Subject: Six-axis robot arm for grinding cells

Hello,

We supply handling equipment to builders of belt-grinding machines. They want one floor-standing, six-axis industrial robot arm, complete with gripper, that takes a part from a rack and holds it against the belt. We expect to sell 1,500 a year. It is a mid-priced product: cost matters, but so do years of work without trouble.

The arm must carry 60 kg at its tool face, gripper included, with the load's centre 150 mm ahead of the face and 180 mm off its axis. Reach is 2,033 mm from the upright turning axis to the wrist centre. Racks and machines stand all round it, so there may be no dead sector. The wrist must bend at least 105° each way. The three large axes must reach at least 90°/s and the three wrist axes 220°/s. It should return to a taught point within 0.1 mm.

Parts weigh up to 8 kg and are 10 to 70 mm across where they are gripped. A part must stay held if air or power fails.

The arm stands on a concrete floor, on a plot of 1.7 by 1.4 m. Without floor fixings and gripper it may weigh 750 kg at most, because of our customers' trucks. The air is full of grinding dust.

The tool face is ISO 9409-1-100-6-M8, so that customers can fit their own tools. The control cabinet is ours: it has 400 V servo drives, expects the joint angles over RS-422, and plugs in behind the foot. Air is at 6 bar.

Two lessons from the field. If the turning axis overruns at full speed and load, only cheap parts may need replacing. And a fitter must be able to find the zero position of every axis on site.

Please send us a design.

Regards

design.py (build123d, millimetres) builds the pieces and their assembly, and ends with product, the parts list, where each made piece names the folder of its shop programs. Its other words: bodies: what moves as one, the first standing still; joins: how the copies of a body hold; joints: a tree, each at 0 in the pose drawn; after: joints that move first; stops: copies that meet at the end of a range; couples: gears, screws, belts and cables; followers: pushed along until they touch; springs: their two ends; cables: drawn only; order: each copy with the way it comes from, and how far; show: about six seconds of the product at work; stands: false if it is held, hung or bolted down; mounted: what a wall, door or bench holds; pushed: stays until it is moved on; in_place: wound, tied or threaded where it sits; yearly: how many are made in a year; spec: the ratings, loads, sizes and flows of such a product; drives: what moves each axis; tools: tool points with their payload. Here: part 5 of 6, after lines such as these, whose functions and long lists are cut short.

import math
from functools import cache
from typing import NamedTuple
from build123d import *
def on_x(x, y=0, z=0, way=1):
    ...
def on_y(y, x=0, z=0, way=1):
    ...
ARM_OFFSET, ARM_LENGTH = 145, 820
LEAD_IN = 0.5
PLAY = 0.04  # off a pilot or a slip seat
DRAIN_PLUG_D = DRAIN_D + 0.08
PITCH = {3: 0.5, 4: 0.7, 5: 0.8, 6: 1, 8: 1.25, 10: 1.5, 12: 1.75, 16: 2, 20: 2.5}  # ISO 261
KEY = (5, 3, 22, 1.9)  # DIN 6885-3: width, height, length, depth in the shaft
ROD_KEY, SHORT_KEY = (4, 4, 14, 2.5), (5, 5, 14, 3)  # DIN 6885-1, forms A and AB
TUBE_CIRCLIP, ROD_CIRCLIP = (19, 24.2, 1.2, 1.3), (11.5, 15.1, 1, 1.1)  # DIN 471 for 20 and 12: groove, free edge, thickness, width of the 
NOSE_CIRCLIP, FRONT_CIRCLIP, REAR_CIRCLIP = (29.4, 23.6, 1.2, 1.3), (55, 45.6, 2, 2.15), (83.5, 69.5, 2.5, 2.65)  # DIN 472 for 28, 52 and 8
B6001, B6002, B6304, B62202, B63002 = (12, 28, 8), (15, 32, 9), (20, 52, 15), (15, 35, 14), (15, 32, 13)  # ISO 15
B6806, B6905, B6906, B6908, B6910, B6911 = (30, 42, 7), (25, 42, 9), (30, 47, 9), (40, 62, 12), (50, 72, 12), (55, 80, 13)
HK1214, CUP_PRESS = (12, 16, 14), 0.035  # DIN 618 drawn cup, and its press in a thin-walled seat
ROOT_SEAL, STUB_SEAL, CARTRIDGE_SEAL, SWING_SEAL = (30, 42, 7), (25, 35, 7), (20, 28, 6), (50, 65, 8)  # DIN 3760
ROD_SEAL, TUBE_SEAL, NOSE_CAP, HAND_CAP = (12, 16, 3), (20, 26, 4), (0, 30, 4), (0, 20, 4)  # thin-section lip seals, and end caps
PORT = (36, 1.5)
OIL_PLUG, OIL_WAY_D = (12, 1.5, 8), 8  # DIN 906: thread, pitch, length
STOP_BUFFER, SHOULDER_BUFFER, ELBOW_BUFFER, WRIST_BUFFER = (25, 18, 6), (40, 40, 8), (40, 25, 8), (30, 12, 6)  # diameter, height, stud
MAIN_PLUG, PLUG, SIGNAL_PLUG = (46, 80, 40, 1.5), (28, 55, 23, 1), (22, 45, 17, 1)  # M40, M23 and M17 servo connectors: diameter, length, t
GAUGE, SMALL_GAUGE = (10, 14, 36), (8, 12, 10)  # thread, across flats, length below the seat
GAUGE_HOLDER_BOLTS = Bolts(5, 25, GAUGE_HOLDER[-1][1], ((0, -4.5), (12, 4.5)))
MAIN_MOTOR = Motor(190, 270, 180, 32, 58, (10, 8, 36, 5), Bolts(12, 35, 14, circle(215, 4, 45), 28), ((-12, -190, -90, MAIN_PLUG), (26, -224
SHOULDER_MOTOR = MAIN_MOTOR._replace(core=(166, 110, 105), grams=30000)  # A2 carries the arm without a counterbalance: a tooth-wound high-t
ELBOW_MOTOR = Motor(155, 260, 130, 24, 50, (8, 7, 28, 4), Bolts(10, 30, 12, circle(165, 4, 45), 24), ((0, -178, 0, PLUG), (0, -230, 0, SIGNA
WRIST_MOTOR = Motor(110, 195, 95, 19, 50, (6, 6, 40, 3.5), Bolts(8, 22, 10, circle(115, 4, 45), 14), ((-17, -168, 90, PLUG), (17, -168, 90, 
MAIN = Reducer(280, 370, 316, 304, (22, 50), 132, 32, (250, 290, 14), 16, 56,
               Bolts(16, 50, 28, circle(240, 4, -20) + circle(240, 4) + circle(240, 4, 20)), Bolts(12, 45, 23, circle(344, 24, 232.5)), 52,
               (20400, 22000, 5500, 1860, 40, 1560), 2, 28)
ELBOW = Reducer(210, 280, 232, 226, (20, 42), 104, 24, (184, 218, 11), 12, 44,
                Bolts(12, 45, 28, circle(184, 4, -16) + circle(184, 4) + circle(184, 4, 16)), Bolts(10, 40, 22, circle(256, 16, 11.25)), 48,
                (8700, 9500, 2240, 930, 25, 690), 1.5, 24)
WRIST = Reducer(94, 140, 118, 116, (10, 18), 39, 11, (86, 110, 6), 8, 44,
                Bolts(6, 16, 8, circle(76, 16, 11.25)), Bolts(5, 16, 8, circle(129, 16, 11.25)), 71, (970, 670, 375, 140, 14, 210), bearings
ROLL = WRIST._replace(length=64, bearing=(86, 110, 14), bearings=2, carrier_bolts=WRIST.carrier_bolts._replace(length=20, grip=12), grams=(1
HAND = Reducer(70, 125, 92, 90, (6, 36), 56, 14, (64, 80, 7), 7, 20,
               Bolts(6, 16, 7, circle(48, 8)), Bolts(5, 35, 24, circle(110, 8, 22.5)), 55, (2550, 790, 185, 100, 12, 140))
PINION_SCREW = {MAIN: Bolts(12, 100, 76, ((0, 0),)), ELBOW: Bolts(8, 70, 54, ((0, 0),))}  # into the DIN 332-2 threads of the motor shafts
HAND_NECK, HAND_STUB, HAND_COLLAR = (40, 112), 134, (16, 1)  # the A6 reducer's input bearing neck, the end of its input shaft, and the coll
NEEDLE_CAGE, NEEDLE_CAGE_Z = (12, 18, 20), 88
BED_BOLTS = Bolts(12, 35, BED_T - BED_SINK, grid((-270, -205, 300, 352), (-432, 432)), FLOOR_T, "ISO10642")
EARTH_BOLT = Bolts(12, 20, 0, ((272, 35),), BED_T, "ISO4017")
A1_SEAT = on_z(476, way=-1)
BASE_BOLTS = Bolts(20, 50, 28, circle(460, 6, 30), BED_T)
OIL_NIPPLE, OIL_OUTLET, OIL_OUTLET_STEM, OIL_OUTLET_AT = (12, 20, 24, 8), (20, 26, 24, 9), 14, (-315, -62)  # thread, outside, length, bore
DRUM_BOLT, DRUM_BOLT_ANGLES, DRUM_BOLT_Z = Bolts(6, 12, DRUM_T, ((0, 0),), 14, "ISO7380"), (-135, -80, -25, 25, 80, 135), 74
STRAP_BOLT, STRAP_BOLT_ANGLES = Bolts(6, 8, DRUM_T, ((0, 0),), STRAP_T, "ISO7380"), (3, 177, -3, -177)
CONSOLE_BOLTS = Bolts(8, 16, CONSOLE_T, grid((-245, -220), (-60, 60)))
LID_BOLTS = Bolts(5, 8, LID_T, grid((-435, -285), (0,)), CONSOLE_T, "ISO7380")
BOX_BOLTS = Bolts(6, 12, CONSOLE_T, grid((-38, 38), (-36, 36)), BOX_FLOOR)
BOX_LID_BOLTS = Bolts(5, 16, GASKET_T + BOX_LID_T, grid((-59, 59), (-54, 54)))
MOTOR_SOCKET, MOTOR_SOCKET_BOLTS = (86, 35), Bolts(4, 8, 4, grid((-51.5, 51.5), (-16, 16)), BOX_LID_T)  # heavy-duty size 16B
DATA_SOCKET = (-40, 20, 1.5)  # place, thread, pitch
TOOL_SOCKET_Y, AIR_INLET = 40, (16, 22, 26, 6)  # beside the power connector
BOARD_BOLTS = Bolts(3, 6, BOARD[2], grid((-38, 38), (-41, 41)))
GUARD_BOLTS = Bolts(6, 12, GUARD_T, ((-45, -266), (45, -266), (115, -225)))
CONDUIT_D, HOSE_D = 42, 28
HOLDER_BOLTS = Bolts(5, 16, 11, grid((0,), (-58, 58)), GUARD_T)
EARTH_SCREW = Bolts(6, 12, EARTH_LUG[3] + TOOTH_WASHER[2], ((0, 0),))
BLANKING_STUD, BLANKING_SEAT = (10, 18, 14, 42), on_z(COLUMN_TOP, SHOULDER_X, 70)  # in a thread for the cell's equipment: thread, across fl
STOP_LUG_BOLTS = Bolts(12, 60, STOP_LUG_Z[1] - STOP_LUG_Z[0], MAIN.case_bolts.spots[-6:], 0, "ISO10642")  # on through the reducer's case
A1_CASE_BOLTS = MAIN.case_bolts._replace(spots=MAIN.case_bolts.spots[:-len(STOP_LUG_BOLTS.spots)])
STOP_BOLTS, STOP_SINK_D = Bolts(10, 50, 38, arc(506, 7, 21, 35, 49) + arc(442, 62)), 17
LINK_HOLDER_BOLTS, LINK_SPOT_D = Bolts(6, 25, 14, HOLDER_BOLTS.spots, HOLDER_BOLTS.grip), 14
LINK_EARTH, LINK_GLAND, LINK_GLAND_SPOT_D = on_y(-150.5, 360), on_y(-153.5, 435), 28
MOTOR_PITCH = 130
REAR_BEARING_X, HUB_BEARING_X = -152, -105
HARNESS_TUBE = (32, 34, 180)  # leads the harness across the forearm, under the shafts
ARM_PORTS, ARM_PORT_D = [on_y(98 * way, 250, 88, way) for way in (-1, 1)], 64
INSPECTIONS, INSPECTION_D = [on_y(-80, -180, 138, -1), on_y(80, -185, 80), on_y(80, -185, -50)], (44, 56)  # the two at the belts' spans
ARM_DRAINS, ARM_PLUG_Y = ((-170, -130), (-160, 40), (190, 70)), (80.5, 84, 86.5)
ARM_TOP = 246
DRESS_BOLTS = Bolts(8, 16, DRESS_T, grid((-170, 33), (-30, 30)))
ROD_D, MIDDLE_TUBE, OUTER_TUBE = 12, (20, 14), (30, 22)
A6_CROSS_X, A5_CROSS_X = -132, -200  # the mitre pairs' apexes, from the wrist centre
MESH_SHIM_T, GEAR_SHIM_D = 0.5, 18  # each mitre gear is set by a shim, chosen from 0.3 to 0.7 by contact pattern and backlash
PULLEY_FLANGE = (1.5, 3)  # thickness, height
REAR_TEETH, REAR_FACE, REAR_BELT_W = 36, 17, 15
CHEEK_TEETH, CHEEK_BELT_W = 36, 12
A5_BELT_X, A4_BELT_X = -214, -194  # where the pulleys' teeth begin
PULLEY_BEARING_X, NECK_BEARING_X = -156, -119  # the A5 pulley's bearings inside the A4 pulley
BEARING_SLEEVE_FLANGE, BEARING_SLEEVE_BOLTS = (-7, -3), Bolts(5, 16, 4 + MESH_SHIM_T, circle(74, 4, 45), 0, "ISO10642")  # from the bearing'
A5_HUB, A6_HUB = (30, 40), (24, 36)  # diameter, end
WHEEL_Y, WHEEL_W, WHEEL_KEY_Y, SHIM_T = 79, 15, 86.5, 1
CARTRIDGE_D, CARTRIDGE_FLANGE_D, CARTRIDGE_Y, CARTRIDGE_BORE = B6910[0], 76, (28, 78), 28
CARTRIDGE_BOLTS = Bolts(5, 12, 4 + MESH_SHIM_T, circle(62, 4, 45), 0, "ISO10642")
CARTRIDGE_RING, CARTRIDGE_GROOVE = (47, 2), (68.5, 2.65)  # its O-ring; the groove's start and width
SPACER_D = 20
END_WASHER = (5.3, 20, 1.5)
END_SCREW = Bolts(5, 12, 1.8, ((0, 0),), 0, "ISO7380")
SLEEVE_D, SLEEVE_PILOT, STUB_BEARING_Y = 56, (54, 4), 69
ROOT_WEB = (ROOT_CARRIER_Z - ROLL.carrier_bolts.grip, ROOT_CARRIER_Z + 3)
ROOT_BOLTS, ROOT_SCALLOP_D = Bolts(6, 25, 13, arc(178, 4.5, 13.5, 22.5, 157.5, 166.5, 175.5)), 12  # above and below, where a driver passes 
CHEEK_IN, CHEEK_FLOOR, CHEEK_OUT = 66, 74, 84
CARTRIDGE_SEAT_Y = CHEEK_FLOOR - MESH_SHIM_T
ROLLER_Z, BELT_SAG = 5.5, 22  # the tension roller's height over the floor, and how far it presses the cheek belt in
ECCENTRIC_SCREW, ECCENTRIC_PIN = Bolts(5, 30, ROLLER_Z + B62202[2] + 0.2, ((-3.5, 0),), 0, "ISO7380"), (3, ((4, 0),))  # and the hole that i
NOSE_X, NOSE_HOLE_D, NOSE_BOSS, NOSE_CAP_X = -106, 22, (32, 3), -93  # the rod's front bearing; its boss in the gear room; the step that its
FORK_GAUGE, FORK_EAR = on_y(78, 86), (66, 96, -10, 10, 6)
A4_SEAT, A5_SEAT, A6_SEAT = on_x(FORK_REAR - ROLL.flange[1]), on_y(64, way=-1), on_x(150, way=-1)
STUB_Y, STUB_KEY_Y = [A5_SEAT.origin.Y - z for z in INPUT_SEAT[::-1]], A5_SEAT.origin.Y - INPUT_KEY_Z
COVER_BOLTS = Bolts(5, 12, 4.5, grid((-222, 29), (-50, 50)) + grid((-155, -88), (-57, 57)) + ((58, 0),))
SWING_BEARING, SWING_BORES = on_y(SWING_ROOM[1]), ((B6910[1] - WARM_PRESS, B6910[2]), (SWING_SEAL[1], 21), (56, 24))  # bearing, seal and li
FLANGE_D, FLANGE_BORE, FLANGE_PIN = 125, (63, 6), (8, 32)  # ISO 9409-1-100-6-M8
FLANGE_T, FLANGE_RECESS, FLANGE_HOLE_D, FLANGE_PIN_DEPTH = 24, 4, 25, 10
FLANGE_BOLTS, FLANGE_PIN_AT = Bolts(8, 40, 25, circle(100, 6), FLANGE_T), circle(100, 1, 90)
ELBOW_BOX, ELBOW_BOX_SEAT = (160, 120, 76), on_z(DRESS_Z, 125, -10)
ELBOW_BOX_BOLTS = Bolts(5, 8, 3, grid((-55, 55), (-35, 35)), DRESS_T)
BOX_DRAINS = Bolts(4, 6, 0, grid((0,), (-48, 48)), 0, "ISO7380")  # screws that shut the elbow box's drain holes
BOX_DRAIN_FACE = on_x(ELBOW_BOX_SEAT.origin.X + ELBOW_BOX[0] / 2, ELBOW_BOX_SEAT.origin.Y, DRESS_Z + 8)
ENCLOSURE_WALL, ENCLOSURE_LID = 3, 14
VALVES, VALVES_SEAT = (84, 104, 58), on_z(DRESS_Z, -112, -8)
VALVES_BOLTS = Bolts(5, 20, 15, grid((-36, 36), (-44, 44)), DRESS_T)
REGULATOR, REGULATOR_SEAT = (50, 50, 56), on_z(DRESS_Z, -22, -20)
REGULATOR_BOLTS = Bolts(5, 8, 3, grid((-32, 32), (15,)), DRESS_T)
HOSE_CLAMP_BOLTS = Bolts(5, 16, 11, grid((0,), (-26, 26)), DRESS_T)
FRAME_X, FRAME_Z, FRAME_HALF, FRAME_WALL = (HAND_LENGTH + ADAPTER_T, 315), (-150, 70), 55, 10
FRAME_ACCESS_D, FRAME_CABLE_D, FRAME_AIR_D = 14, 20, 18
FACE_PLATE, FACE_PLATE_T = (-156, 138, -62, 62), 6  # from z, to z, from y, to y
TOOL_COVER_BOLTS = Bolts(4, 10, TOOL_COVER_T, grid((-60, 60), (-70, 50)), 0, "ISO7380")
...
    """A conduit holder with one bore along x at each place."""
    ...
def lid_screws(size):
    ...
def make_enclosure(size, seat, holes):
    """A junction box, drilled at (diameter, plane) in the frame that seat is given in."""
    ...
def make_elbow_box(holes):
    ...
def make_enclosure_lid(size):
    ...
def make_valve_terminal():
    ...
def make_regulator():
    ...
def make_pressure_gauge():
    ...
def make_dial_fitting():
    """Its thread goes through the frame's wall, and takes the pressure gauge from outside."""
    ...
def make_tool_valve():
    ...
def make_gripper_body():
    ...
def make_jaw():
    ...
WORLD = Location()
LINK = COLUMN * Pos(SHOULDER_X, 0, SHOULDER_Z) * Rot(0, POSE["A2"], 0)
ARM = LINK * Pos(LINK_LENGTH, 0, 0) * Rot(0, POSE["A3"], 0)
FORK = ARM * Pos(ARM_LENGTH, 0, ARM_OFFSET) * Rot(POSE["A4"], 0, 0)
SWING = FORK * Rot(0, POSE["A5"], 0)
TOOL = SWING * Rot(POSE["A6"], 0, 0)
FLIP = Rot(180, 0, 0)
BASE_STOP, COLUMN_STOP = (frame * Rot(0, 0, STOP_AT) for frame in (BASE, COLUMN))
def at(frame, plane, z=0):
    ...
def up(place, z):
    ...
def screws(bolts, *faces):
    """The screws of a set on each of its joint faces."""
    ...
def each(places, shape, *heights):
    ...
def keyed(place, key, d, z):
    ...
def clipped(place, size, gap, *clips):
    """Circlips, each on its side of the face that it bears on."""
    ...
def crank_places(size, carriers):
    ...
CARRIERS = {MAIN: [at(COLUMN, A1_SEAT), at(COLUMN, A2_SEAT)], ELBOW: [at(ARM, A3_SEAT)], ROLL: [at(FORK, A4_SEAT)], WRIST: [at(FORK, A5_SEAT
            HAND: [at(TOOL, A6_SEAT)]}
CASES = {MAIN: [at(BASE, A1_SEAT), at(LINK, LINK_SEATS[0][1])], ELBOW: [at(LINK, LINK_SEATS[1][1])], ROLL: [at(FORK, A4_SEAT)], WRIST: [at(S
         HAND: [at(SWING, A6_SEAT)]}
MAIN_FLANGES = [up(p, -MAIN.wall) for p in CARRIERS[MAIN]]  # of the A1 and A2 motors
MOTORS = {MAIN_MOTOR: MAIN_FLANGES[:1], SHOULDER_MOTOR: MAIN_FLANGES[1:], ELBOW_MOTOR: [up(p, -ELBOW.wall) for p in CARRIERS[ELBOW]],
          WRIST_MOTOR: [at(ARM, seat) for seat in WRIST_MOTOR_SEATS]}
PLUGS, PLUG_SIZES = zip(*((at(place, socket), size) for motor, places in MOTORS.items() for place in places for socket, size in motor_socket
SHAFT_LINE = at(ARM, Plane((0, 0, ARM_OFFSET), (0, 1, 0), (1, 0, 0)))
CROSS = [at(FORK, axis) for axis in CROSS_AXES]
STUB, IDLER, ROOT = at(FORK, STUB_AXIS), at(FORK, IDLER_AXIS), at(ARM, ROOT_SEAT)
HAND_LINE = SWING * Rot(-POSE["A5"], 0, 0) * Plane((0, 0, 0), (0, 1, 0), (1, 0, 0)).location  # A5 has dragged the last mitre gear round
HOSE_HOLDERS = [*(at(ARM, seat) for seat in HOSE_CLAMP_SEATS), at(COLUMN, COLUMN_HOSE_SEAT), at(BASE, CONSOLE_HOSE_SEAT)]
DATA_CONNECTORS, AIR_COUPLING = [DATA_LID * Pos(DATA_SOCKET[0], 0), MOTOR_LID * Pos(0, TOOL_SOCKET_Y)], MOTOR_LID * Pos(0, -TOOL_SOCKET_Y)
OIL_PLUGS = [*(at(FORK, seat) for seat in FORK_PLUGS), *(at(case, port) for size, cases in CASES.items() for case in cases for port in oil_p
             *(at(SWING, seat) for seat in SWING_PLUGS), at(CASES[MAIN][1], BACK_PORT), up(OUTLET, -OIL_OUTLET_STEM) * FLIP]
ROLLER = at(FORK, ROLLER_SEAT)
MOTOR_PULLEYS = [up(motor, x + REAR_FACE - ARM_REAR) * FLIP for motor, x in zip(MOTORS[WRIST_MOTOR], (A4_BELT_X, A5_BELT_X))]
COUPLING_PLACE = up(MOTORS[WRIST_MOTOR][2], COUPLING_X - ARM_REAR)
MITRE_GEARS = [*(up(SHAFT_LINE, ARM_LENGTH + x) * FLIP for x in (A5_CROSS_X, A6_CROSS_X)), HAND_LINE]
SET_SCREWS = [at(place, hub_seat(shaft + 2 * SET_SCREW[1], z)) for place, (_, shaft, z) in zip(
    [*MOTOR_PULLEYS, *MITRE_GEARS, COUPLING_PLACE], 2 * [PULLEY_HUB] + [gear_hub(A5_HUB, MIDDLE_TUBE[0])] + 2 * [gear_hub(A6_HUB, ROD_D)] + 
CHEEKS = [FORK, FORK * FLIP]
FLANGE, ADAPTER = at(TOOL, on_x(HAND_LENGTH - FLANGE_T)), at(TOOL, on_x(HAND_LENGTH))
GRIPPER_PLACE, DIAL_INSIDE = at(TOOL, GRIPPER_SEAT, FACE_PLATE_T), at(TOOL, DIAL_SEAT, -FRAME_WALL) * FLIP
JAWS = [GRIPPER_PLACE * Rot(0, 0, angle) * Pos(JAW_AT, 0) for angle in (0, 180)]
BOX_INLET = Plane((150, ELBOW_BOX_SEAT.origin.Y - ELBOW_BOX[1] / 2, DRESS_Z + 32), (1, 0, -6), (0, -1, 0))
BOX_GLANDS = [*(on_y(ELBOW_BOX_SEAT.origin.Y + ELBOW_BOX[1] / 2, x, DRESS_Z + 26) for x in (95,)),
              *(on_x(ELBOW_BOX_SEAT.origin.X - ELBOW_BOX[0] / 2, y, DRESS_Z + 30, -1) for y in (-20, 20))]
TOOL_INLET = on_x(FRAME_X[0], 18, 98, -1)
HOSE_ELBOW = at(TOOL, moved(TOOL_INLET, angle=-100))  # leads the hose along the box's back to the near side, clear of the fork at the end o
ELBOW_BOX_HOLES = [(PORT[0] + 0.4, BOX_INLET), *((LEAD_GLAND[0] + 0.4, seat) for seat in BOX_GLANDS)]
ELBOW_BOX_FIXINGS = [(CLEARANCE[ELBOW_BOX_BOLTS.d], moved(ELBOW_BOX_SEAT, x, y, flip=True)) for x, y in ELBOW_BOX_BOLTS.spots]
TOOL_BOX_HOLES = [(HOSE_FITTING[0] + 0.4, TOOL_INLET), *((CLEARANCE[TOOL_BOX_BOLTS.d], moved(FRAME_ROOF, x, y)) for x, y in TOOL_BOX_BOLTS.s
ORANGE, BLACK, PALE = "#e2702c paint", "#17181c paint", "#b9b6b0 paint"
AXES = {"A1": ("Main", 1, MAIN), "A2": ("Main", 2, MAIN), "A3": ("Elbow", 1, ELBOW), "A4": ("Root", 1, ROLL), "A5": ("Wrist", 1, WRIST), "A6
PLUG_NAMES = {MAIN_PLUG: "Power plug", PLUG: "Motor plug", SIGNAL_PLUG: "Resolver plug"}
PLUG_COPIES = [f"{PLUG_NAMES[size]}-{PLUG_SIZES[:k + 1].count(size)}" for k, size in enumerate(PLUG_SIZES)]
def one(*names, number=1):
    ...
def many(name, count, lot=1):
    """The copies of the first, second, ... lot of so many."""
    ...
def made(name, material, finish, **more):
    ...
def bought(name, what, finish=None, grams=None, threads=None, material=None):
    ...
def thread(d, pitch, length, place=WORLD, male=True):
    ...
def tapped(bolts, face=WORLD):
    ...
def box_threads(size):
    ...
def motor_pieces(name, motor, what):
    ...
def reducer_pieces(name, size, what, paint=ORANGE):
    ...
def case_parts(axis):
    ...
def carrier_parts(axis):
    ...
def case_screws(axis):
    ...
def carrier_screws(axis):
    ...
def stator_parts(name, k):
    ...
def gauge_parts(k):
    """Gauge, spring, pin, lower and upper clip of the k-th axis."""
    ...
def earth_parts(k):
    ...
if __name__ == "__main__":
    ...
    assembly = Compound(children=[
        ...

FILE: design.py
        *each([at(ARM, seat) for seat in INSPECTIONS], make_inspection_cap()),  # Inspection cap
        *each([at(ARM, on_y(side * y, *spot, -side)) for side in (-1, 1) for spot, y in zip(ARM_DRAINS, ARM_PLUG_Y)], make_dowel(DRAIN_PLUG_D, 6)),  # Sealing plug
        *each(CASES[MAIN], make_case(MAIN)),  # Main reducer case
        *each(CASES[MAIN], make_main_bearing(MAIN), *main_bearing_z(MAIN)),  # Main reducer bearing
        *each(CASES[MAIN], make_output_seal(MAIN), case_ends(MAIN)[0]),  # Main reducer seal
        *each(CARRIERS[MAIN], make_carrier(MAIN, MAIN_MOTOR)),  # Main reducer carrier
        *each(CARRIERS[MAIN], make_disc(MAIN, 0)),  # Main reducer front disc
        *each(CARRIERS[MAIN], make_disc(MAIN, 1)),  # Main reducer rear disc
        *[copy for bolts, case in ((MAIN.case_bolts, CASES[MAIN][1]), (A1_CASE_BOLTS, at(BASE_STOP, A1_SEAT))) for copy in screws(bolts, up(case, MAIN.flange[1]) * FLIP)],  # Main case screw
        *screws(MAIN.carrier_bolts, *(carrier * FLIP for carrier in CARRIERS[MAIN])),  # Main carrier screw
        *each(crank_places(MAIN, CARRIERS[MAIN]), make_crank(MAIN)),  # Main reducer crank
        *each(CARRIERS[MAIN], make_o_ring(MAIN_MOTOR.spigot + 2 * O_RING_OUT - O_RING_CORD, O_RING_CORD), O_RING_GROOVE / 2),  # Main O-ring
        *each(MAIN_FLANGES, make_o_ring(MAIN_MOTOR.spigot, MOTOR_RING_CORD), MOTOR_RING_ROOM[1] / 2),  # Main spigot O-ring
        *each(CARRIERS[MAIN], make_main_pinion()),  # Main pinion
        *screws(PINION_SCREW[MAIN], *(up(motor, MAIN_MOTOR.shaft_length) for motor in MAIN_FLANGES)),  # Main pinion screw
        *each(CASES[ELBOW], make_case(ELBOW)),  # Elbow reducer case
        *each(CASES[ELBOW], make_main_bearing(ELBOW), *main_bearing_z(ELBOW)),  # Elbow reducer bearing
        *each(CASES[ELBOW], make_output_seal(ELBOW), case_ends(ELBOW)[0]),  # Elbow reducer seal
        *each(CARRIERS[ELBOW], make_carrier(ELBOW, ELBOW_MOTOR)),  # Elbow reducer carrier
        *each(CARRIERS[ELBOW], make_disc(ELBOW, 0)),  # Elbow reducer front disc
        *each(CARRIERS[ELBOW], make_disc(ELBOW, 1)),  # Elbow reducer rear disc
        *screws(ELBOW.case_bolts, *(up(case, ELBOW.flange[1]) * FLIP for case in CASES[ELBOW])),  # Elbow case screw
        *each([CARRIERS[ELBOW][0] * FLIP * Rot(0, 0, 90 * k) for k in range(4)], make_pressure_plate(), ELBOW.wall),  # Pressure plate
        *screws(ELBOW.carrier_bolts, *(carrier * FLIP for carrier in CARRIERS[ELBOW])),  # Elbow carrier screw
        *each(crank_places(ELBOW, CARRIERS[ELBOW]), make_crank(ELBOW)),  # Elbow reducer crank
        *each(CARRIERS[ELBOW], make_o_ring(ELBOW_MOTOR.spigot + 2 * O_RING_OUT - O_RING_CORD, O_RING_CORD), O_RING_GROOVE / 2),  # Elbow O-ring
        *each(MOTORS[ELBOW_MOTOR], make_o_ring(ELBOW_MOTOR.spigot, MOTOR_RING_CORD), MOTOR_RING_ROOM[1] / 2),  # Elbow spigot O-ring
        *each(CARRIERS[ELBOW], make_elbow_pinion()),  # Elbow pinion
        *screws(PINION_SCREW[ELBOW], *(up(motor, ELBOW_MOTOR.shaft_length) for motor in MOTORS[ELBOW_MOTOR])),  # Elbow pinion screw
        *each(CASES[ROLL], make_case(ROLL)),  # Root reducer case
        *each(CASES[ROLL], make_main_bearing(ROLL), *main_bearing_z(ROLL)),  # Root reducer bearing
        *each(CASES[ROLL], make_output_seal(ROLL), case_ends(ROLL)[0]),  # Root reducer seal
        *each(CARRIERS[ROLL], make_carrier(ROLL)),  # Root reducer carrier
        *each(CARRIERS[ROLL], make_disc(ROLL, 0)),  # Root reducer front disc
        *each(CARRIERS[ROLL], make_disc(ROLL, 1)),  # Root reducer rear disc
        *screws(ROLL.case_bolts, *(up(case, ROLL.flange[1]) * FLIP for case in CASES[ROLL])),  # Root case screw
        *screws(ROLL.carrier_bolts, *(carrier * FLIP for carrier in CARRIERS[ROLL])),  # Root carrier screw
        *each(CASES[WRIST], make_case(WRIST)),  # Wrist reducer case
        *each(CASES[WRIST], make_main_bearing(WRIST), *main_bearing_z(WRIST)),  # Wrist reducer bearing
        *each(CASES[WRIST], make_output_seal(WRIST), case_ends(WRIST)[0]),  # Wrist reducer seal
        *each(CARRIERS[WRIST], make_carrier(WRIST)),  # Wrist reducer carrier
        *each(CARRIERS[WRIST], make_disc(WRIST, 0)),  # Wrist reducer front disc
        *each(CARRIERS[WRIST], make_disc(WRIST, 1)),  # Wrist reducer rear disc
        *screws(WRIST.case_bolts, *(up(case, WRIST.flange[1]) * FLIP for case in CASES[WRIST])),  # Wrist case screw
        *screws(WRIST.carrier_bolts, *(carrier * FLIP for carrier in CARRIERS[WRIST])),  # Wrist carrier screw
        *each(CASES[HAND], make_case(HAND)),  # Hand reducer case
        *each(CASES[HAND], make_main_bearing(HAND), *main_bearing_z(HAND)),  # Hand reducer bearing
        *each(CASES[HAND], make_output_seal(HAND), case_ends(HAND)[0]),  # Hand reducer seal
        *each(CARRIERS[HAND], make_carrier(HAND)),  # Hand reducer carrier
        *each(CARRIERS[HAND], make_disc(HAND, 0)),  # Hand reducer front disc
        *each(CARRIERS[HAND], make_disc(HAND, 1)),  # Hand reducer rear disc
        *screws(HAND.case_bolts, *(up(case, HAND.flange[1]) * FLIP for case in CASES[HAND])),  # Hand case screw
        *screws(HAND.carrier_bolts, *(carrier * FLIP for carrier in CARRIERS[HAND])),  # Hand carrier screw
        CARRIERS[ROLL][0] * Rot(0, 0, -90) * make_hollow_input(ROLL),  # Root reducer input
        CARRIERS[WRIST][0] * Rot(0, 0, 90) * make_hollow_input(WRIST),  # Wrist reducer input
        up(HAND_LINE, A6_SEAT.origin.X) * FLIP * make_hand_input(),  # Hand reducer input
        up(CASES[HAND][0], NEEDLE_CAGE_Z) * ring(NEEDLE_CAGE[0] + PLAY, *NEEDLE_CAGE[1:]),  # Hand reducer needle cage
        *each(MOTORS[MAIN_MOTOR], make_motor_housing(MAIN_MOTOR)),  # Main motor housing
        *each(MOTORS[MAIN_MOTOR], make_motor_cap(MAIN_MOTOR)),  # Main motor cap
        *each(MOTORS[MAIN_MOTOR], make_stator(MAIN_MOTOR)),  # Main motor stator
        *each(MOTORS[MAIN_MOTOR], make_rotor(MAIN_MOTOR)),  # Main motor rotor
        *each(MOTORS[MAIN_MOTOR], make_brake(MAIN_MOTOR)),  # Main motor brake
        *each(MOTORS[MAIN_MOTOR], make_resolver(MAIN_MOTOR)),  # Main motor resolver
        *each(MOTORS[MAIN_MOTOR], make_motor_bearing(MAIN_MOTOR), *motor_bearing_z(MAIN_MOTOR)),  # Main motor bearing
        *[keyed(motor, MAIN_MOTOR.key, MAIN_MOTOR.shaft, motor_key_z(MAIN_MOTOR)) for motor in MOTORS[MAIN_MOTOR]],  # Main motor key
        *each(MOTORS[SHOULDER_MOTOR], make_motor_housing(SHOULDER_MOTOR)),  # Shoulder motor housing
        *each(MOTORS[SHOULDER_MOTOR], make_motor_cap(SHOULDER_MOTOR)),  # Shoulder motor cap
        *each(MOTORS[SHOULDER_MOTOR], make_stator(SHOULDER_MOTOR)),  # Shoulder motor stator
        *each(MOTORS[SHOULDER_MOTOR], make_rotor(SHOULDER_MOTOR)),  # Shoulder motor rotor
        *each(MOTORS[SHOULDER_MOTOR], make_brake(SHOULDER_MOTOR)),  # Shoulder motor brake
        *each(MOTORS[SHOULDER_MOTOR], make_resolver(SHOULDER_MOTOR)),  # Shoulder motor resolver
        *each(MOTORS[SHOULDER_MOTOR], make_motor_bearing(SHOULDER_MOTOR), *motor_bearing_z(SHOULDER_MOTOR)),  # Shoulder motor bearing
        *[keyed(motor, SHOULDER_MOTOR.key, SHOULDER_MOTOR.shaft, motor_key_z(SHOULDER_MOTOR)) for motor in MOTORS[SHOULDER_MOTOR]],  # Shoulder motor key
        *screws(MAIN_MOTOR.bolts, *(motor * FLIP for motor in MAIN_FLANGES)),  # Main motor screw
        *each(MOTORS[ELBOW_MOTOR], make_motor_housing(ELBOW_MOTOR)),  # Elbow motor housing
        *each(MOTORS[ELBOW_MOTOR], make_motor_cap(ELBOW_MOTOR)),  # Elbow motor cap
        *each(MOTORS[ELBOW_MOTOR], make_stator(ELBOW_MOTOR)),  # Elbow motor stator
        *each(MOTORS[ELBOW_MOTOR], make_rotor(ELBOW_MOTOR)),  # Elbow motor rotor
        *each(MOTORS[ELBOW_MOTOR], make_brake(ELBOW_MOTOR)),  # Elbow motor brake
        *each(MOTORS[ELBOW_MOTOR], make_resolver(ELBOW_MOTOR)),  # Elbow motor resolver
        *each(MOTORS[ELBOW_MOTOR], make_motor_bearing(ELBOW_MOTOR), *motor_bearing_z(ELBOW_MOTOR)),  # Elbow motor bearing
        *[keyed(motor, ELBOW_MOTOR.key, ELBOW_MOTOR.shaft, motor_key_z(ELBOW_MOTOR)) for motor in MOTORS[ELBOW_MOTOR]],  # Elbow motor key
        *screws(ELBOW_MOTOR.bolts, *(motor * FLIP for motor in MOTORS[ELBOW_MOTOR])),  # Elbow motor screw
        *each(MOTORS[WRIST_MOTOR], make_motor_housing(WRIST_MOTOR)),  # Wrist motor housing
        *each(MOTORS[WRIST_MOTOR], make_motor_cap(WRIST_MOTOR)),  # Wrist motor cap
        *each(MOTORS[WRIST_MOTOR], make_stator(WRIST_MOTOR)),  # Wrist motor stator
        *each(MOTORS[WRIST_MOTOR], make_rotor(WRIST_MOTOR)),  # Wrist motor rotor
        *each(MOTORS[WRIST_MOTOR], make_brake(WRIST_MOTOR)),  # Wrist motor brake
        *each(MOTORS[WRIST_MOTOR], make_resolver(WRIST_MOTOR)),  # Wrist motor resolver
        *each(MOTORS[WRIST_MOTOR], make_motor_bearing(WRIST_MOTOR), *motor_bearing_z(WRIST_MOTOR)),  # Wrist motor bearing
        *[keyed(motor, WRIST_MOTOR.key, WRIST_MOTOR.shaft, motor_key_z(WRIST_MOTOR)) for motor in MOTORS[WRIST_MOTOR]],  # Wrist motor key
        *screws(WRIST_MOTOR.bolts, *(motor * FLIP for motor in MOTORS[WRIST_MOTOR])),  # Wrist motor screw
        *[place * make_plug(size) for place, size in zip(PLUGS, PLUG_SIZES) if size is MAIN_PLUG],  # Power plug
        *[place * make_plug(size) for place, size in zip(PLUGS, PLUG_SIZES) if size is PLUG],  # Motor plug
        *[place * make_plug(size) for place, size in zip(PLUGS, PLUG_SIZES) if size is SIGNAL_PLUG],  # Resolver plug
        SHAFT_LINE * make_a4_shaft(),  # A4 shaft
        SHAFT_LINE * make_a5_shaft(),  # A5 shaft
        SHAFT_LINE * make_a6_shaft(),  # A6 shaft
        *[keyed(SHAFT_LINE, KEY, tube[0], z) for tube, _, _, z, _ in (A4_SHAFT, A5_SHAFT)],  # Key
        keyed(STUB, KEY, OUTER_TUBE[0], STUB_KEY_Y),  # Key-3
        keyed(SHAFT_LINE, ROD_KEY, ROD_D, A6_SHAFT[3]),  # Rod key-1
        keyed(up(HAND_LINE, A6_SEAT.origin.X) * FLIP, ROD_KEY, ROD_D, HAND_STUB - 10),  # Rod key-2
        *[keyed(shaft, SHORT_KEY, B6002[0], WHEEL_KEY_Y) for shaft in (*CROSS, STUB)],  # Short key
        up(SHAFT_LINE, A4_BELT_X) * make_a4_pulley(),  # A4 pulley
        up(SHAFT_LINE, A5_BELT_X) * make_a5_pulley(),  # A5 pulley
        *clipped(SHAFT_LINE, TUBE_CIRCLIP, 3, *TUBE_CLIPS),  # Circlip
        *clipped(SHAFT_LINE, ROD_CIRCLIP, 2, *ROD_CLIPS),  # Rod circlip
        *clipped(SHAFT_LINE, NOSE_CIRCLIP, 8, ROD_CLIPS[2]),  # Nose circlip
        *clipped(SHAFT_LINE, FRONT_CIRCLIP, 14, (ARM_LENGTH + FRONT_BEARING_X + B6304[2], 1)),  # Front circlip
        *clipped(SHAFT_LINE, REAR_CIRCLIP, 20, (REAR_BEARING_X, -1)),  # Rear circlip
        *each(MOTOR_PULLEYS, make_motor_pulley()),  # Motor pulley
        *each(SET_SCREWS, make_set_screw()),  # Set screw
        at(ARM, on_x(A4_BELT_X + 1, 0, ARM_OFFSET - MOTOR_PITCH)) * make_belt(REAR_TEETH, MOTOR_PITCH, REAR_BELT_W),  # A4 belt
        at(ARM, on_x(A5_BELT_X + 1, 0, ARM_OFFSET - 2 * MOTOR_PITCH)) * make_belt(REAR_TEETH, 2 * MOTOR_PITCH, REAR_BELT_W),  # A5 belt
        COUPLING_PLACE * make_coupling(),  # Coupling
        *each([SHAFT_LINE], edged_ring(HK1214[0] + PLAY, HK1214[1] + CUP_PRESS, HK1214[2]), *ROD_BEARING_X),  # Rod bearing
        up(SHAFT_LINE, ROD_SEAL_X) * make_shaft_seal(*ROD_SEAL),  # Rod seal
        up(SHAFT_LINE, A4_SHAFT[1][1] + LEAD_IN) * make_shaft_seal(*TUBE_SEAL),  # Tube seal
        up(SHAFT_LINE, REAR_BEARING_X) * make_inner_ring(B6911),  # Rear bearing inner ring
        up(SHAFT_LINE, REAR_BEARING_X) * make_outer_ring(B6911),  # Rear bearing outer ring
        up(SHAFT_LINE, HUB_BEARING_X) * make_inner_ring(B6908),  # Hub bearing inner ring
        up(SHAFT_LINE, HUB_BEARING_X) * make_outer_ring(B6908),  # Hub bearing outer ring
        up(SHAFT_LINE, PULLEY_BEARING_X) * make_inner_ring(B6906),  # Pulley bearing inner ring
        up(SHAFT_LINE, PULLEY_BEARING_X) * make_outer_ring(B6906),  # Pulley bearing outer ring
        up(SHAFT_LINE, NECK_BEARING_X) * make_inner_ring(B6806),  # Neck bearing inner ring
        up(SHAFT_LINE, NECK_BEARING_X) * make_outer_ring(B6806),  # Neck bearing outer ring
        up(SHAFT_LINE, ARM_LENGTH + FRONT_BEARING_X) * make_inner_ring(B6304),  # Front bearing inner ring
        up(SHAFT_LINE, ARM_LENGTH + FRONT_BEARING_X) * make_outer_ring(B6304),  # Front bearing outer ring
        up(SHAFT_LINE, ARM_LENGTH + NOSE_X) * make_inner_ring(B6001),  # Nose bearing inner ring
        up(SHAFT_LINE, ARM_LENGTH + NOSE_X) * make_outer_ring(B6001),  # Nose bearing outer ring
        at(SWING, SWING_BEARING, -B6910[2]) * make_inner_ring(B6910),  # Swing bearing inner ring
        at(SWING, SWING_BEARING, -B6910[2]) * make_outer_ring(B6910),  # Swing bearing outer ring
        at(SWING, SWING_BEARING, -SWING_BORES[1][1]) * make_shaft_seal(*SWING_SEAL),  # Swing seal
        up(IDLER, WHEEL_Y + WHEEL_W - B63002[2]) * make_inner_ring(B63002),  # Idler bearing inner ring
        up(IDLER, WHEEL_Y + WHEEL_W - B63002[2]) * make_outer_ring(B63002),  # Idler bearing outer ring
        up(STUB, STUB_BEARING_Y) * make_inner_ring(B6905),  # Stub bearing inner ring
        up(STUB, STUB_BEARING_Y) * make_outer_ring(B6905),  # Stub bearing outer ring
        *each(CROSS, make_inner_ring(B6002), CARTRIDGE_Y[0], CARTRIDGE_Y[1] - B6002[2]),  # Cartridge bearing inner ring
        *each(CROSS, make_outer_ring(B6002), CARTRIDGE_Y[0], CARTRIDGE_Y[1] - B6002[2]),  # Cartridge bearing outer ring
        up(SHAFT_LINE, ARM_LENGTH + NOSE_CAP_X) * make_shaft_seal(*NOSE_CAP),  # Nose cap
        up(CARRIERS[HAND][0], LEAD_IN) * make_shaft_seal(*HAND_CAP),  # Hand cap
        at(FORK, on_x(FRONT_BEARING_X)) * make_bearing_sleeve(),  # Bearing sleeve
        at(FORK, BEARING_SLEEVE_SEAT) * make_sleeve_shim(),  # Sleeve shim
        *screws(BEARING_SLEEVE_BOLTS, at(FORK, BEARING_SLEEVE_SEAT)),  # Bearing sleeve screw
        ROOT * make_wrist_root(),  # Wrist root
        *screws(ROOT_BOLTS, ROOT),  # Root screw
        up(ROOT, ROOT_WEB[0] + LEAD_IN) * make_shaft_seal(*ROOT_SEAL),  # Root seal
        FORK * make_fork(),  # Fork
        *each(OIL_PLUGS, make_oil_plug()),  # Oil plug
        *each([at(FORK, seat) for seat in WRIST_BUFFER_SEATS], make_buffer(WRIST_BUFFER)),  # Wrist buffer
        MITRE_GEARS[0] * make_a5_bevel_gear(),  # A5 bevel gear
        *each(MITRE_GEARS[1:], make_a6_bevel_gear()),  # A6 bevel gear
        *each(MITRE_GEARS[1:], ring(ROD_D + 0.1, GEAR_SHIM_D, MESH_SHIM_T), A6_HUB[1]),  # Gear shim
        *each(CROSS, make_bevel_shaft()),  # Bevel shaft
        *each(CROSS, make_cartridge()),  # Cartridge
        *each(CROSS, make_inner_spacer(), CARTRIDGE_Y[0] + B6002[2]),  # Inner spacer
        *each(CROSS, make_shaft_seal(*CARTRIDGE_SEAL), CARTRIDGE_Y[1] - B6002[2] - 2 - CARTRIDGE_SEAL[2]),  # Cartridge seal
        *each(CROSS, make_o_ring(*CARTRIDGE_RING), CARTRIDGE_GROOVE[0] + CARTRIDGE_GROOVE[1] / 2),  # Cartridge O-ring
        *each(CROSS, make_cartridge_shim(), CARTRIDGE_SEAT_Y),  # Cartridge shim

        *screws(CARTRIDGE_BOLTS, *(up(axis, CARTRIDGE_SEAT_Y) for axis in CROSS)),  # Cartridge screw
        *each(CROSS, ring(B6002[0] + 0.1, SPACER_D, SHIM_T), CARTRIDGE_Y[1]),  # Shim
        STUB * make_a5_stub(),  # A5 stub
        STUB * make_seal_sleeve(),  # Seal sleeve
        up(STUB, STUB_BEARING_Y - 1 - STUB_SEAL[2]) * make_shaft_seal(*STUB_SEAL),  # Stub seal
        *each([up(CROSS[0], WHEEL_Y), up(STUB, WHEEL_Y + WHEEL_W) * FLIP], make_cheek_pulley()),  # Cheek pulley
        at(FORK, on_y(WHEEL_Y + PULLEY_FLANGE[0], A5_CROSS_X)) * make_belt(CHEEK_TEETH, -A5_CROSS_X, CHEEK_BELT_W, BELT_SAG),  # Cheek belt
        ROLLER * make_eccentric(),  # Eccentric
        up(ROLLER, ROLLER_Z) * make_inner_ring(B62202),  # Tension bearing inner ring
        up(ROLLER, ROLLER_Z) * make_outer_ring(B62202),  # Tension bearing outer ring
        *screws(ECCENTRIC_SCREW, ROLLER),  # Eccentric screw
        *each(CROSS[1:], make_spur_gear(), WHEEL_Y),  # Spur gear
        up(IDLER, WHEEL_Y) * make_idler_gear(),  # Idler gear
        IDLER * make_idler_pin(),  # Idler pin
        *each([*CROSS, STUB, IDLER], ring(*END_WASHER), WHEEL_Y + WHEEL_W),  # End washer
        *screws(END_SCREW, *(up(shaft, wheel_end()[-1][1]) for shaft in (*CROSS, STUB))),  # End screw
        *screws(END_SCREW, up(IDLER, wheel_end()[-1][1])),  # Idler screw
        *each([at(cheek, on_y(CHEEK_OUT)) for cheek in CHEEKS], make_cheek_gasket()),  # Cheek gasket
        *each(CHEEKS, make_cheek_cover()),  # Cheek cover
        *screws(COVER_BOLTS, *(at(cheek, on_y(CHEEK_OUT)) for cheek in CHEEKS)),  # Cover screw
        SWING * make_swing_housing(),  # Swing housing
        FLANGE * make_tool_flange(),  # Tool flange
        ADAPTER * Pos(*FLANGE_PIN_AT[0], -FLANGE_PIN_DEPTH) * make_dowel(*FLANGE_PIN),  # Flange dowel
        ADAPTER * make_adapter(),  # Adapter
        TOOL * make_tool_frame(),  # Tool frame
        *screws(FLANGE_BOLTS, ADAPTER),  # Flange screw
        *each([at(TOOL, end) for end in FRAME_ENDS], make_tool_cover()),  # Tool cover
        *screws(TOOL_COVER_BOLTS, *(at(TOOL, end) for end in FRAME_ENDS)),  # Tool cover screw
        at(TOOL, TOOL_BOX_SEAT) * make_enclosure(TOOL_BOX, TOOL_BOX_SEAT, [*TOOL_BOX_HOLES, (FRAME_CABLE_D, FRAME_ROOF)]),  # Tool box
        at(TOOL, TOOL_BOX_SEAT, TOOL_BOX[2] - ENCLOSURE_LID) * make_enclosure_lid(TOOL_BOX),  # Tool box lid
        *screws(lid_screws(TOOL_BOX), at(TOOL, TOOL_BOX_SEAT, TOOL_BOX[2] - ENCLOSURE_LID)),  # Tool lid screw
        *screws(TOOL_BOX_BOLTS, at(TOOL, FRAME_ROOF)),  # Tool box screw
        *each([at(TOOL, moved(FRAME_ROOF, x, y, -ENCLOSURE_WALL, flip=True)) for x, y in TOOL_BOX_BOLTS.spots], make_lock_nut_m5()),  # Tool box nut
        at(TOOL, TOOL_VALVE_SEATS[0]) * make_tool_valve(),  # Gripper valve
        at(TOOL, TOOL_VALVE_SEATS[1]) * make_tool_valve(),  # Holding valve
        *screws(TOOL_VALVE_BOLTS, *(at(TOOL, seat) for seat in TOOL_VALVE_SEATS)),  # Valve screw
        DIAL_INSIDE * make_dial_fitting(),  # Dial fitting
        at(TOOL, DIAL_SEAT) * make_pressure_gauge(),  # Pressure gauge
        at(TOOL, GRIPPER_SEAT) * make_face_plate(),  # Face plate
        *each([GRIPPER_PLACE * Pos(x, y) for x, y in GRIPPER_PINS], make_dowel(*GRIPPER_PIN), -(GRIPPER_PIN[1] + FACE_PLATE_T) / 2),  # Gripper dowel
        GRIPPER_PLACE * make_gripper_body(),  # Gripper body
        *each([GRIPPER_PLACE * Pos(x, y) * FLIP for x, y in GRIPPER_PORTS], make_gland(*AIR_FITTING)),  # Air fitting
        *screws(GRIPPER_BOLTS, at(TOOL, GRIPPER_SEAT)),  # Gripper screw
        *each(JAWS, make_jaw()),  # Gripper jaw
        *each([jaw * Pos(x, y) for jaw in JAWS for x, y in FINGER_PINS], make_dowel(*FINGER_PIN), JAW[2] - FINGER_PIN[1] / 2),  # Finger dowel
        *each(JAWS, make_finger(), JAW[2]),  # Finger
        *screws(FINGER_BOLTS, *(up(jaw, JAW[2]) for jaw in JAWS)),  # Finger screw
        ARM * make_dress_plate(),  # Dress plate
        *screws(DRESS_BOLTS, up(ARM, ARM_TOP)),  # Dress plate screw
        at(ARM, ELBOW_BOX_SEAT) * make_elbow_box(ELBOW_BOX_HOLES + ELBOW_BOX_FIXINGS),  # Elbow box
        *screws(BOX_DRAINS, at(ARM, BOX_DRAIN_FACE)),  # Box drain screw
        at(ARM, ELBOW_BOX_SEAT, ELBOW_BOX[2] - ENCLOSURE_LID) * make_enclosure_lid(ELBOW_BOX),  # Elbow box lid
        *screws(lid_screws(ELBOW_BOX), at(ARM, ELBOW_BOX_SEAT, ELBOW_BOX[2] - ENCLOSURE_LID)),  # Elbow lid screw
        *screws(ELBOW_BOX_BOLTS, at(ARM, ELBOW_BOX_SEAT)),  # Elbow box screw
        at(ARM, VALVES_SEAT) * make_valve_terminal(),  # Valve terminal
        *screws(VALVES_BOLTS, at(ARM, VALVES_SEAT)),  # Terminal screw
        at(ARM, REGULATOR_SEAT) * make_regulator(),  # Air regulator
        *screws(REGULATOR_BOLTS, at(ARM, REGULATOR_SEAT)),  # Regulator screw
        *each(HOSE_HOLDERS, make_holder(HOSE_D, (0,), HOSE_CLAMP_BOLTS)),  # Hose holder
        *screws(HOSE_CLAMP_BOLTS, *HOSE_HOLDERS),  # Hose holder screw
        at(ARM, ARM_PORTS[0]) * make_gland(*CONDUIT_FITTING),  # Conduit fitting
        at(ARM, ARM_PORTS[1], -ARM_PORTS[1].origin.Y - HARNESS_TUBE[2] / 2) * ring(*HARNESS_TUBE),  # Harness tube
        at(ARM, ARM_PORTS[1]) * make_gland(*SPLITTER),  # Harness gland
        at(ARM, BOX_INLET) * make_angle_fitting(*ANGLE_FITTING),  # Angle fitting
        *each([*(at(ARM, seat) for seat in BOX_GLANDS), at(LINK, LINK_GLAND)], make_gland(*LEAD_GLAND)),  # Lead gland
        HOSE_ELBOW * make_angle_fitting(*HOSE_FITTING),  # Hose fitting
        at(ARM, BOX_INLET, -ENCLOSURE_WALL) * make_locknut(PORT[0]),  # Angle locknut
        at(TOOL, TOOL_INLET, -ENCLOSURE_WALL) * make_locknut(HOSE_FITTING[0]),  # Hose locknut
        *each([*(at(ARM, seat, -ENCLOSURE_WALL) for seat in BOX_GLANDS), AIR_COUPLING], make_locknut(LEAD_GLAND[0])),  # Gland locknut
    ])

SCREWS = {
    "Bed screw": BED_BOLTS, "Earth bolt": EARTH_BOLT, "Base screw": BASE_BOLTS, "Drum screw": DRUM_BOLT, "Console screw": CONSOLE_BOLTS, "Console lid screw": LID_BOLTS,
    "Box screw": BOX_BOLTS, "Box lid screw": BOX_LID_BOLTS, "Connector screw": MOTOR_SOCKET_BOLTS, "Board screw": BOARD_BOLTS, "Slot cover screw": GUARD_BOLTS,
    "Holder screw": HOLDER_BOLTS, "Main pinion screw": PINION_SCREW[MAIN], "Elbow pinion screw": PINION_SCREW[ELBOW], "Main motor screw": MAIN_MOTOR.bolts,
    "Elbow motor screw": ELBOW_MOTOR.bolts, "Wrist motor screw": WRIST_MOTOR.bolts, "Root screw": ROOT_BOLTS, "Cartridge screw": CARTRIDGE_BOLTS,
    "End screw": END_SCREW, "Idler screw": END_SCREW, "Cover screw": COVER_BOLTS, "Flange screw": FLANGE_BOLTS, "Tool cover screw": TOOL_COVER_BOLTS,
    "Tool lid screw": lid_screws(TOOL_BOX), "Tool box screw": TOOL_BOX_BOLTS, "Valve screw": TOOL_VALVE_BOLTS, "Gripper screw": GRIPPER_BOLTS,
    "Finger screw": FINGER_BOLTS, "Dress plate screw": DRESS_BOLTS, "Elbow lid screw": lid_screws(ELBOW_BOX), "Elbow box screw": ELBOW_BOX_BOLTS,
    "Terminal screw": VALVES_BOLTS, "Regulator screw": REGULATOR_BOLTS, "Hose holder screw": HOSE_CLAMP_BOLTS, "Strap screw": STRAP_BOLT,
    "Earth screw": EARTH_SCREW, "Bearing sleeve screw": BEARING_SLEEVE_BOLTS, "Eccentric screw": ECCENTRIC_SCREW, "Stop lug screw": STOP_LUG_BOLTS, "Stop frame screw": STOP_BOLTS,
    "Link holder screw": LINK_HOLDER_BOLTS, "Gauge holder screw": GAUGE_HOLDER_BOLTS, "Box drain screw": BOX_DRAINS,
    **{f"{name} case screw": size.case_bolts for name, _, size in AXES.values()}, **{f"{name} carrier screw": size.carrier_bolts for name, _, size in AXES.values()}}
BEARINGS = {"Rear": 6911, "Hub": 6908, "Pulley": 6906, "Neck": 6806, "Front": 6304, "Nose": 6001, "Swing": "6910 C4", "Idler": 63002, "Stub": 6905, "Cartridge": 6002,
            "Tension": 62202}  # all sealed and greased for life
IRON, LIGHT_CASTING, GEAR_STEEL, SHEET = "ductile iron", "aluminium A356", "case-hardening steel 16MnCr5", "aluminium 5052-H32"

product = {
    "name": "Six-axis industrial robot, 60 kg payload, 2033 mm reach, with gripper",
    "yearly": 1500,
    "pieces": {
        **made("Floor plate", "structural steel S355", "#55524c paint"), **made("Bed plate", "structural steel S355", "#55524c paint"),
        **made("Base", IRON, ORANGE), **made("Link arm", IRON, ORANGE),
        **made("Column", IRON, ORANGE, threads=[t for seat in (A1_GAUGE, A2_GAUGE, BLANKING_SEAT) for t in tapped(stud(GAUGE[0]), seat.location)]),
        **made("Forearm", LIGHT_CASTING, ORANGE, threads=tapped(stud(GAUGE[0]), A3_GAUGE.location)), **made("Wrist root", LIGHT_CASTING, ORANGE),
        **made("Fork", LIGHT_CASTING, ORANGE, threads=tapped(stud(SMALL_GAUGE[0]), FORK_GAUGE.location)), **made("Swing housing", LIGHT_CASTING, ORANGE),
        **made("Cheek cover", LIGHT_CASTING, ORANGE), **made("Cheek gasket", "rubber NBR", "black rubber"),
        **made("Far shell", "steel DC01", BLACK), **made("Near shell", "steel DC01", BLACK), **made("Drum strap", "mild steel S235", "blackened steel"),
        **made("Console", "mild steel S235", BLACK), **made("Console lid", "mild steel S235", BLACK),
        **made("Slot cover", "mild steel S235", BLACK), **made("Connector box", LIGHT_CASTING, "#3c3b3a paint"), **made("Box gasket", "rubber NBR", "black rubber"),
        **made("Motor lid", SHEET, "#3c3b3a paint"), **made("Data lid", SHEET, "#3c3b3a paint"), **made("Resolver board", "FR4", "green plastic"),
        **{k: v for name in ("Main pinion", "Elbow pinion", "A5 bevel gear", "A6 bevel gear", "Bevel shaft", "Spur gear", "Idler gear", "A5 stub", "Inner spacer")
           for k, v in made(name, GEAR_STEEL, "steel").items()},
        **{k: v for name in ("A4 shaft", "A5 shaft", "A6 shaft") for k, v in made(name, "hardened shaft steel", "steel").items()},
        **{k: v for name in ("Motor pulley", "A4 pulley", "A5 pulley", "Cheek pulley", "Coupling", "Cartridge", "Bearing sleeve", "Idler pin", "Seal sleeve", "Eccentric")
           for k, v in made(name, "steel C45", "blackened steel").items()},
        **{k: v for name, (d, *_) in (("Zero gauge", GAUGE), ("Wrist gauge", SMALL_GAUGE), ("Blanking stud", BLANKING_STUD))
           for k, v in made(name, "free-cutting steel 11SMnPb30", "zinc steel", threads=thread(d, PITCH[d], stud(d).length)).items()},
        **made("Zero pin", "stainless steel 420", "steel"), **made("Wrist pin", "stainless steel 420", "steel"), **made("Gauge spring", "stainless steel 304", "steel"),
        **made("Gauge holder", "mild steel S235", "blackened steel"), **made("Leaning holder", "mild steel S235", "blackened steel"),
        **made("Cartridge shim", "stainless steel 304", "steel"), **made("Sleeve shim", "stainless steel 304", "steel"), **made("Pressure plate", "steel C45", "blackened steel"),
        **made("Stop frame", "steel C45", "blackened steel"), **made("Crush sleeve", "mild steel S235", "blackened steel"),
        **made("Stop lug", "alloy steel 42CrMo4", "blackened steel"), **made("Stop slider", "alloy steel 42CrMo4", "blackened steel"),
        **made("Tool flange", "alloy steel 42CrMo4", "blackened steel"), **made("Adapter", "aluminium 6061-T6", "aluminium"),
        **made("Finger", "aluminium 7075-T6", "black anodised"), **made("Face plate", SHEET, PALE),
        **made("Tool frame", "aluminium 6063-T6", PALE), **made("Tool cover", SHEET, PALE), **made("Dress plate", "structural steel S355", "#7c7e7c paint"),
        **motor_pieces("Main", MAIN_MOTOR, "AC servo motor 400 V 4.9 kW 3400 rpm, 27 Nm at stall, with shaft seal, 24 V brake, resolver and winding thermistor"),
        **motor_pieces("Shoulder", SHOULDER_MOTOR, "AC servo motor 400 V 8 kW 3000 rpm, 42 Nm at stall, with shaft seal, 24 V brake of 50 Nm, resolver and winding thermistor"),
        **motor_pieces("Elbow", ELBOW_MOTOR, "AC servo motor 400 V 3.3 kW 3400 rpm, 16 Nm at stall, with shaft seal, 24 V brake, resolver and winding thermistor"),
        **motor_pieces("Wrist", WRIST_MOTOR, "AC servo motor 400 V 1.8 kW 3400 rpm, 6.5 Nm at stall, with slotted flange, shaft seal, 24 V brake, resolver and winding thermistor"),
        **reducer_pieces("Main", MAIN, "two-stage cycloidal reducer size 450, 156:1, 4410 Nm"),
        **reducer_pieces("Elbow", ELBOW, "two-stage cycloidal reducer size 160, 144:1, 1568 Nm"),
        **reducer_pieces("Root", ROLL, "hollow-shaft cycloidal reducer size 140, 71:1, 268 Nm, with roller main bearings for 1160 Nm of tilt"),
        **reducer_pieces("Wrist", WRIST, "build-in cycloidal reducer set size 140, 71:1, 268 Nm, with one crossed-roller bearing, for a joint borne on both sides"),
        **reducer_pieces("Hand", HAND, "cycloidal reducer size 12 with input shaft, 55:1, 122 Nm", "blackened steel"),
        **{name: {"bought": f"{bolts.head} M{bolts.d}x{bolts.length}"} for name, bolts in SCREWS.items()},
        **{f"{name} bearing {side} ring": {"bought": f"ball bearing {what}-2RS", "finish": "chrome"} for name, what in BEARINGS.items() for side in ("inner", "outer")},
        **bought("Anchor", "concrete anchor M16 with nut and washer", "zinc steel", 105),
        **bought("Base dowel", "ISO2338 16x32"), **bought("Flange dowel", "ISO2338 8x32"), **bought("Gripper dowel", "ISO2338 6x20"), **bought("Finger dowel", "ISO2338 5x12"),
        **bought("Gauge holder dowel", "ISO2338 5x12"), **bought("Gear shim", "shim ring DIN 988 12x18x0.5", "steel", 0.6),
        **bought("Standoff", "STANDOFF M3x10"), **bought("Gauge clip", "DIN6799 2.3"), **bought("Cartridge O-ring", "ORING 47x2", material="rubber NBR"),
        **bought("Main O-ring", "ORING 190x3", material="rubber NBR"), **bought("Elbow O-ring", "ORING 140x3", material="rubber NBR"),
        **bought("Main spigot O-ring", "ORING 180x2", material="rubber NBR"), **bought("Elbow spigot O-ring", "ORING 130x2", material="rubber NBR"),
        **bought("Set screw", "ISO4026 M5x5"), **bought("Tool box nut", "ISO7040 M5"),
        **{k: v for name, what, grams in (("Circlip", "471 20x1.2", 1.3), ("Rod circlip", "471 12x1", 0.5), ("Nose circlip", "472 28x1.2", 1.8),
                                          ("Front circlip", "472 52x2", 8), ("Rear circlip", "472 80x2.5", 22))
           for k, v in bought(name, f"circlip DIN {what}", "blackened steel", grams, material="spring steel").items()},
        **bought("Earth lug", "tinned ring cable lug M6, 6 to 16 mm2", "zinc steel", 4, material="copper"), **bought("Tooth washer", "toothed washer DIN 6798 A6.4", "zinc steel", 0.4),
        **bought("Data grommet", "split cable grommet 60 for six leads", "black rubber", 45, material="rubber NBR"),
        **bought("Power grommet", "split cable grommet 60 for nine leads", "black rubber", 40, material="rubber NBR"),
        **{k: v for name, d in (("Gland", LEAD_GLAND[0]), ("Connector", DATA_SOCKET[1]), ("Hose", HOSE_FITTING[0]), ("Angle", PORT[0]))
           for k, v in bought(f"{name} locknut", f"locknut M{d}x1.5", "brass", d // 3, thread(d, PORT[1], LOCKNUT_T, male=False)).items()},
        **bought("Key", "parallel key DIN 6885 5x3x22", "steel", 2.5), **bought("Short key", "parallel key DIN 6885 AB 5x5x14", "steel", 2.6),
        **bought("Rod key", "parallel key DIN 6885 4x4x14", "steel", 2),
        **bought("Shim", "shim ring 15x20x1", "steel", 1), **bought("End washer", "washer 5.3x20x1.5", "zinc steel", 3),
        **bought("A4 belt", "toothed belt 440-5M-15", "black rubber", 25), **bought("A5 belt", "toothed belt 700-5M-15", "black rubber", 40),
        **bought("Cheek belt", "aramid-cord high-power toothed belt 585-5M-12", "black rubber", 28),
        **bought("Rod bearing", "drawn-cup needle bearing HK1214-2RS 12x16x14, sealed and greased", "chrome", 7),
        **{k: v for name, size, grams in (("Root", ROOT_SEAL, 8), ("Stub", STUB_SEAL, 6), ("Cartridge", CARTRIDGE_SEAL, 4), ("Swing", SWING_SEAL, 18), ("Tube", TUBE_SEAL, 2), ("Rod", ROD_SEAL, 0.5))
           for k, v in bought(f"{name} seal", "shaft seal {}x{}x{}".format(*size), "black rubber", grams, material="rubber FKM").items()},
        **bought("Nose cap", "end cap seal 30x4", "black rubber", 4, material="rubber NBR"), **bought("Hand cap", "end cap seal 20x4", "black rubber", 2, material="rubber NBR"),
        **bought("Inspection cap", "blanking plug 44", "black rubber", 10, material="rubber NBR"),
        **bought("Link cap", "domed cover plug 32 for an 8 mm hole", ORANGE, 3, material="PA6"), **bought("Sealing plug", "aluminium expander plug 8x6", ORANGE, 0.8),
        **bought("Oil nipple", "screw-in hose fitting M12x1.5 for 12 mm oil hose", "brass", 30, thread(*OIL_PLUG)),
        **bought("Oil outlet", "bulkhead hose fitting M20x1.5, M12x1.5 inside, for 12 mm oil hose", "brass", 80,
                 thread(OIL_OUTLET[0], PORT[1], OIL_OUTLET_STEM) + thread(*OIL_PLUG[:2], OIL_PLUG[2] + 3, up(WORLD, -OIL_OUTLET_STEM) * FLIP, False)),
        **bought("Oil plug", "screw plug DIN 906 M12x1.5", "zinc steel", 6, thread(*OIL_PLUG)),
        **{k: v for name, (d, high, m) in (("Stop buffer", STOP_BUFFER), ("Shoulder buffer", SHOULDER_BUFFER), ("Elbow buffer", ELBOW_BUFFER), ("Wrist buffer", WRIST_BUFFER))
           for k, v in bought(name, f"polyurethane stop buffer {d}x{high} with stud M{m}", "black plastic", 2 * d - 24, thread(m, PITCH[m], stud(m).length)).items()},
        **bought("Power connector", "heavy-duty modular connector size 16B, 690 V, 9 poles of 40 A, 12 of 10 A, and earth", "aluminium", 220),
        **bought("Data connector", "panel connector M23, 12 poles", "chrome", 50, thread(*DATA_SOCKET[1:], 8)),
        **bought("Air inlet", "bulkhead air coupling M16x1.5 for 8 mm tube", "brass", 60, thread(AIR_INLET[0], PORT[1], 8)),
        **{k: v for size, rating, grams in ((MAIN_PLUG, "630 V 70 A", 260), (PLUG, "630 V 30 A", 90), (SIGNAL_PLUG, "8 poles, 60 V 3 A", 45))
           for k, v in bought(PLUG_NAMES[size], f"keyed servo connector M{size[2]}, {rating}", "chrome", grams, thread(*size[2:], -12, male=False)).items()},
        **bought("Link holder", "twin conduit holder NW36 with two M6 inserts", "black plastic", 140, tapped(LINK_HOLDER_BOLTS, FLIP)),
        **bought("Harness tube", "polyamide tube 34x1, 180 long", "black plastic", 21, material="PA6"),
        **bought("Conduit holder", "twin conduit holder NW36", "black plastic", 130), **bought("Hose holder", "conduit holder NW23", "black plastic", 45),
        **bought("Conduit fitting", "conduit gland NW36 M36", "black plastic", 45, thread(*PORT, 8)),
        **bought("Angle fitting", "swivel elbow conduit gland NW36 M36", "#34343a plastic", 90, thread(*PORT, 8)),
        **bought("Harness gland", "multiple cable gland M36", "black plastic", 25, thread(*PORT, 8)),
        **bought("Hose fitting", "conduit gland NW23 M25", "black plastic", 20, thread(HOSE_FITTING[0], PORT[1], 8)),
        **bought("Lead gland", "cable gland M16", "black plastic", 7, thread(LEAD_GLAND[0], PORT[1], 8)),
        **bought("Elbow box", "junction box 160x120 with terminals", "#a9a8ae plastic", 300,
                 box_threads(ELBOW_BOX) + tapped(BOX_DRAINS, ELBOW_BOX_SEAT.location.inverse() * BOX_DRAIN_FACE.location), "PC"),
        **bought("Elbow box lid", "junction box lid 160x120", "#b9b8bc plastic", 90, material="PC"),
        **bought("Tool box", "junction box 130x68 with terminals", "#c4c3c0 plastic", 220, box_threads(TOOL_BOX), "PC"),
        **bought("Tool box lid", "junction box lid 130x68", "#dcdce0 plastic", 50, material="PC"),
        **bought("Valve terminal", "valve terminal with three solenoid valves 24 V 1 W", "#3a403e plastic", 650),
        **bought("Air regulator", "air pressure regulator G1/4 with gauge", "#9a9c94 paint", 350),
        **bought("Gripper valve", "monostable 5/2 solenoid valve 24 V 1 W", "aluminium", 150, tapped(TOOL_VALVE_BOLTS)),
        **bought("Holding valve", "pilot-operated double check valve with pressure switch 24 V", "aluminium", 150, tapped(TOOL_VALVE_BOLTS)),
        **bought("Air fitting", "push-in fitting M10x1 for 6 mm tube", "brass", 12, thread(AIR_FITTING[0], 1, 8)),
        **bought("Dial fitting", "bulkhead gauge fitting M16x1.5, M10x1 inside, push-in for 4 mm tube", "brass", 40,
                 thread(DIAL_FITTING[0], PORT[1], FRAME_WALL) + thread(DIAL[2], 1, FRAME_WALL - 1, up(WORLD, -FRAME_WALL) * FLIP, False)),
        **bought("Pressure gauge", "pressure gauge 50 mm, 10 bar, M10x1", "#85888a paint", 90, thread(DIAL[2], 1, 8)),
        **bought("Gripper body", "parallel gripper actuator: pneumatic cylinder with rack and pinion, 6 bar, 900 N", "#34353c paint", 3600,
                 [t for x, y in GRIPPER_PORTS for t in thread(AIR_FITTING[0], 1, GRIPPER_FOOT[2], Pos(x, y) * FLIP, False)]),
        **bought("Gripper jaw", "parallel gripper actuator: pneumatic cylinder with rack and pinion, 6 bar, 900 N", "blackened steel", 650, tapped(FINGER_BOLTS, up(WORLD, JAW[2]))),
    },
    "bodies": {
        "base": one("Floor plate", "Bed plate", "Base"),
        "column": [*one("Column", "Slot cover", "Conduit holder", "Blanking stud", "Stop frame"), *many("Slot cover screw", 3), *many("Holder screw", 2), *many("Shoulder buffer", 2),
                   *many("Stop frame screw", 10), *gauge_parts(1)[:2], *gauge_parts(2)[:2], *earth_parts(1), "Hose holder-3", *many("Hose holder screw", 2, 3),
                   *many("Main spigot O-ring", 2), *many("Main O-ring", 2), *many("Main motor screw", 8), *PLUG_COPIES[:4], *stator_parts("Main", 1), *stator_parts("Shoulder", 1),
                   *carrier_parts("A1"), *carrier_screws("A1"), *carrier_parts("A2"), *carrier_screws("A2")],
        "link": ["Link arm-1", "Lead gland-4", *many("Link cap", 2), *many("Link holder", 2), *many("Link holder screw", 4), *earth_parts(3), *many("Oil plug", 4, 2), "Oil plug-11",
                 *case_parts("A2"), *case_screws("A2"), *case_parts("A3"), *case_screws("A3")],
        "forearm": [*one("Forearm", "Elbow O-ring", "A4 belt", "A5 belt", "Rear bearing outer ring", "Hub bearing outer ring", "Rear circlip", "Wrist root", "Root seal", "Dress plate",
                         "Elbow box", "Elbow box lid", "Valve terminal", "Air regulator", "Conduit fitting", "Harness gland", "Harness tube", "Angle fitting", "Gauge holder",
                         "Elbow spigot O-ring", "Angle locknut"),
                    *many("Inspection cap", 3), *many("Gland locknut", 3), *many("Box drain screw", 2), *earth_parts(2), *gauge_parts(3)[:2], *gauge_parts(4)[:2],
                    *many("Elbow buffer", 2), *many("Elbow motor screw", 4), *many("Wrist motor screw", 12), *PLUG_COPIES[4:], *many("Root screw", 12),
                    *many("Gauge holder screw", 2), *many("Gauge holder dowel", 2), *many("Pressure plate", 4),
                    *many("Dress plate screw", 4), *many("Elbow lid screw", 4), *many("Elbow box screw", 4), *many("Terminal screw", 4), *many("Regulator screw", 2),
                    *many("Hose holder", 2), *many("Hose holder screw", 4), *many("Lead gland", 3), *many("Sealing plug", 6), *stator_parts("Elbow", 1),
                    *(copy for k in (1, 2, 3) for copy in stator_parts("Wrist", k)), *carrier_parts("A3"), *carrier_screws("A3"), *carrier_parts("A4"), *carrier_screws("A4")],
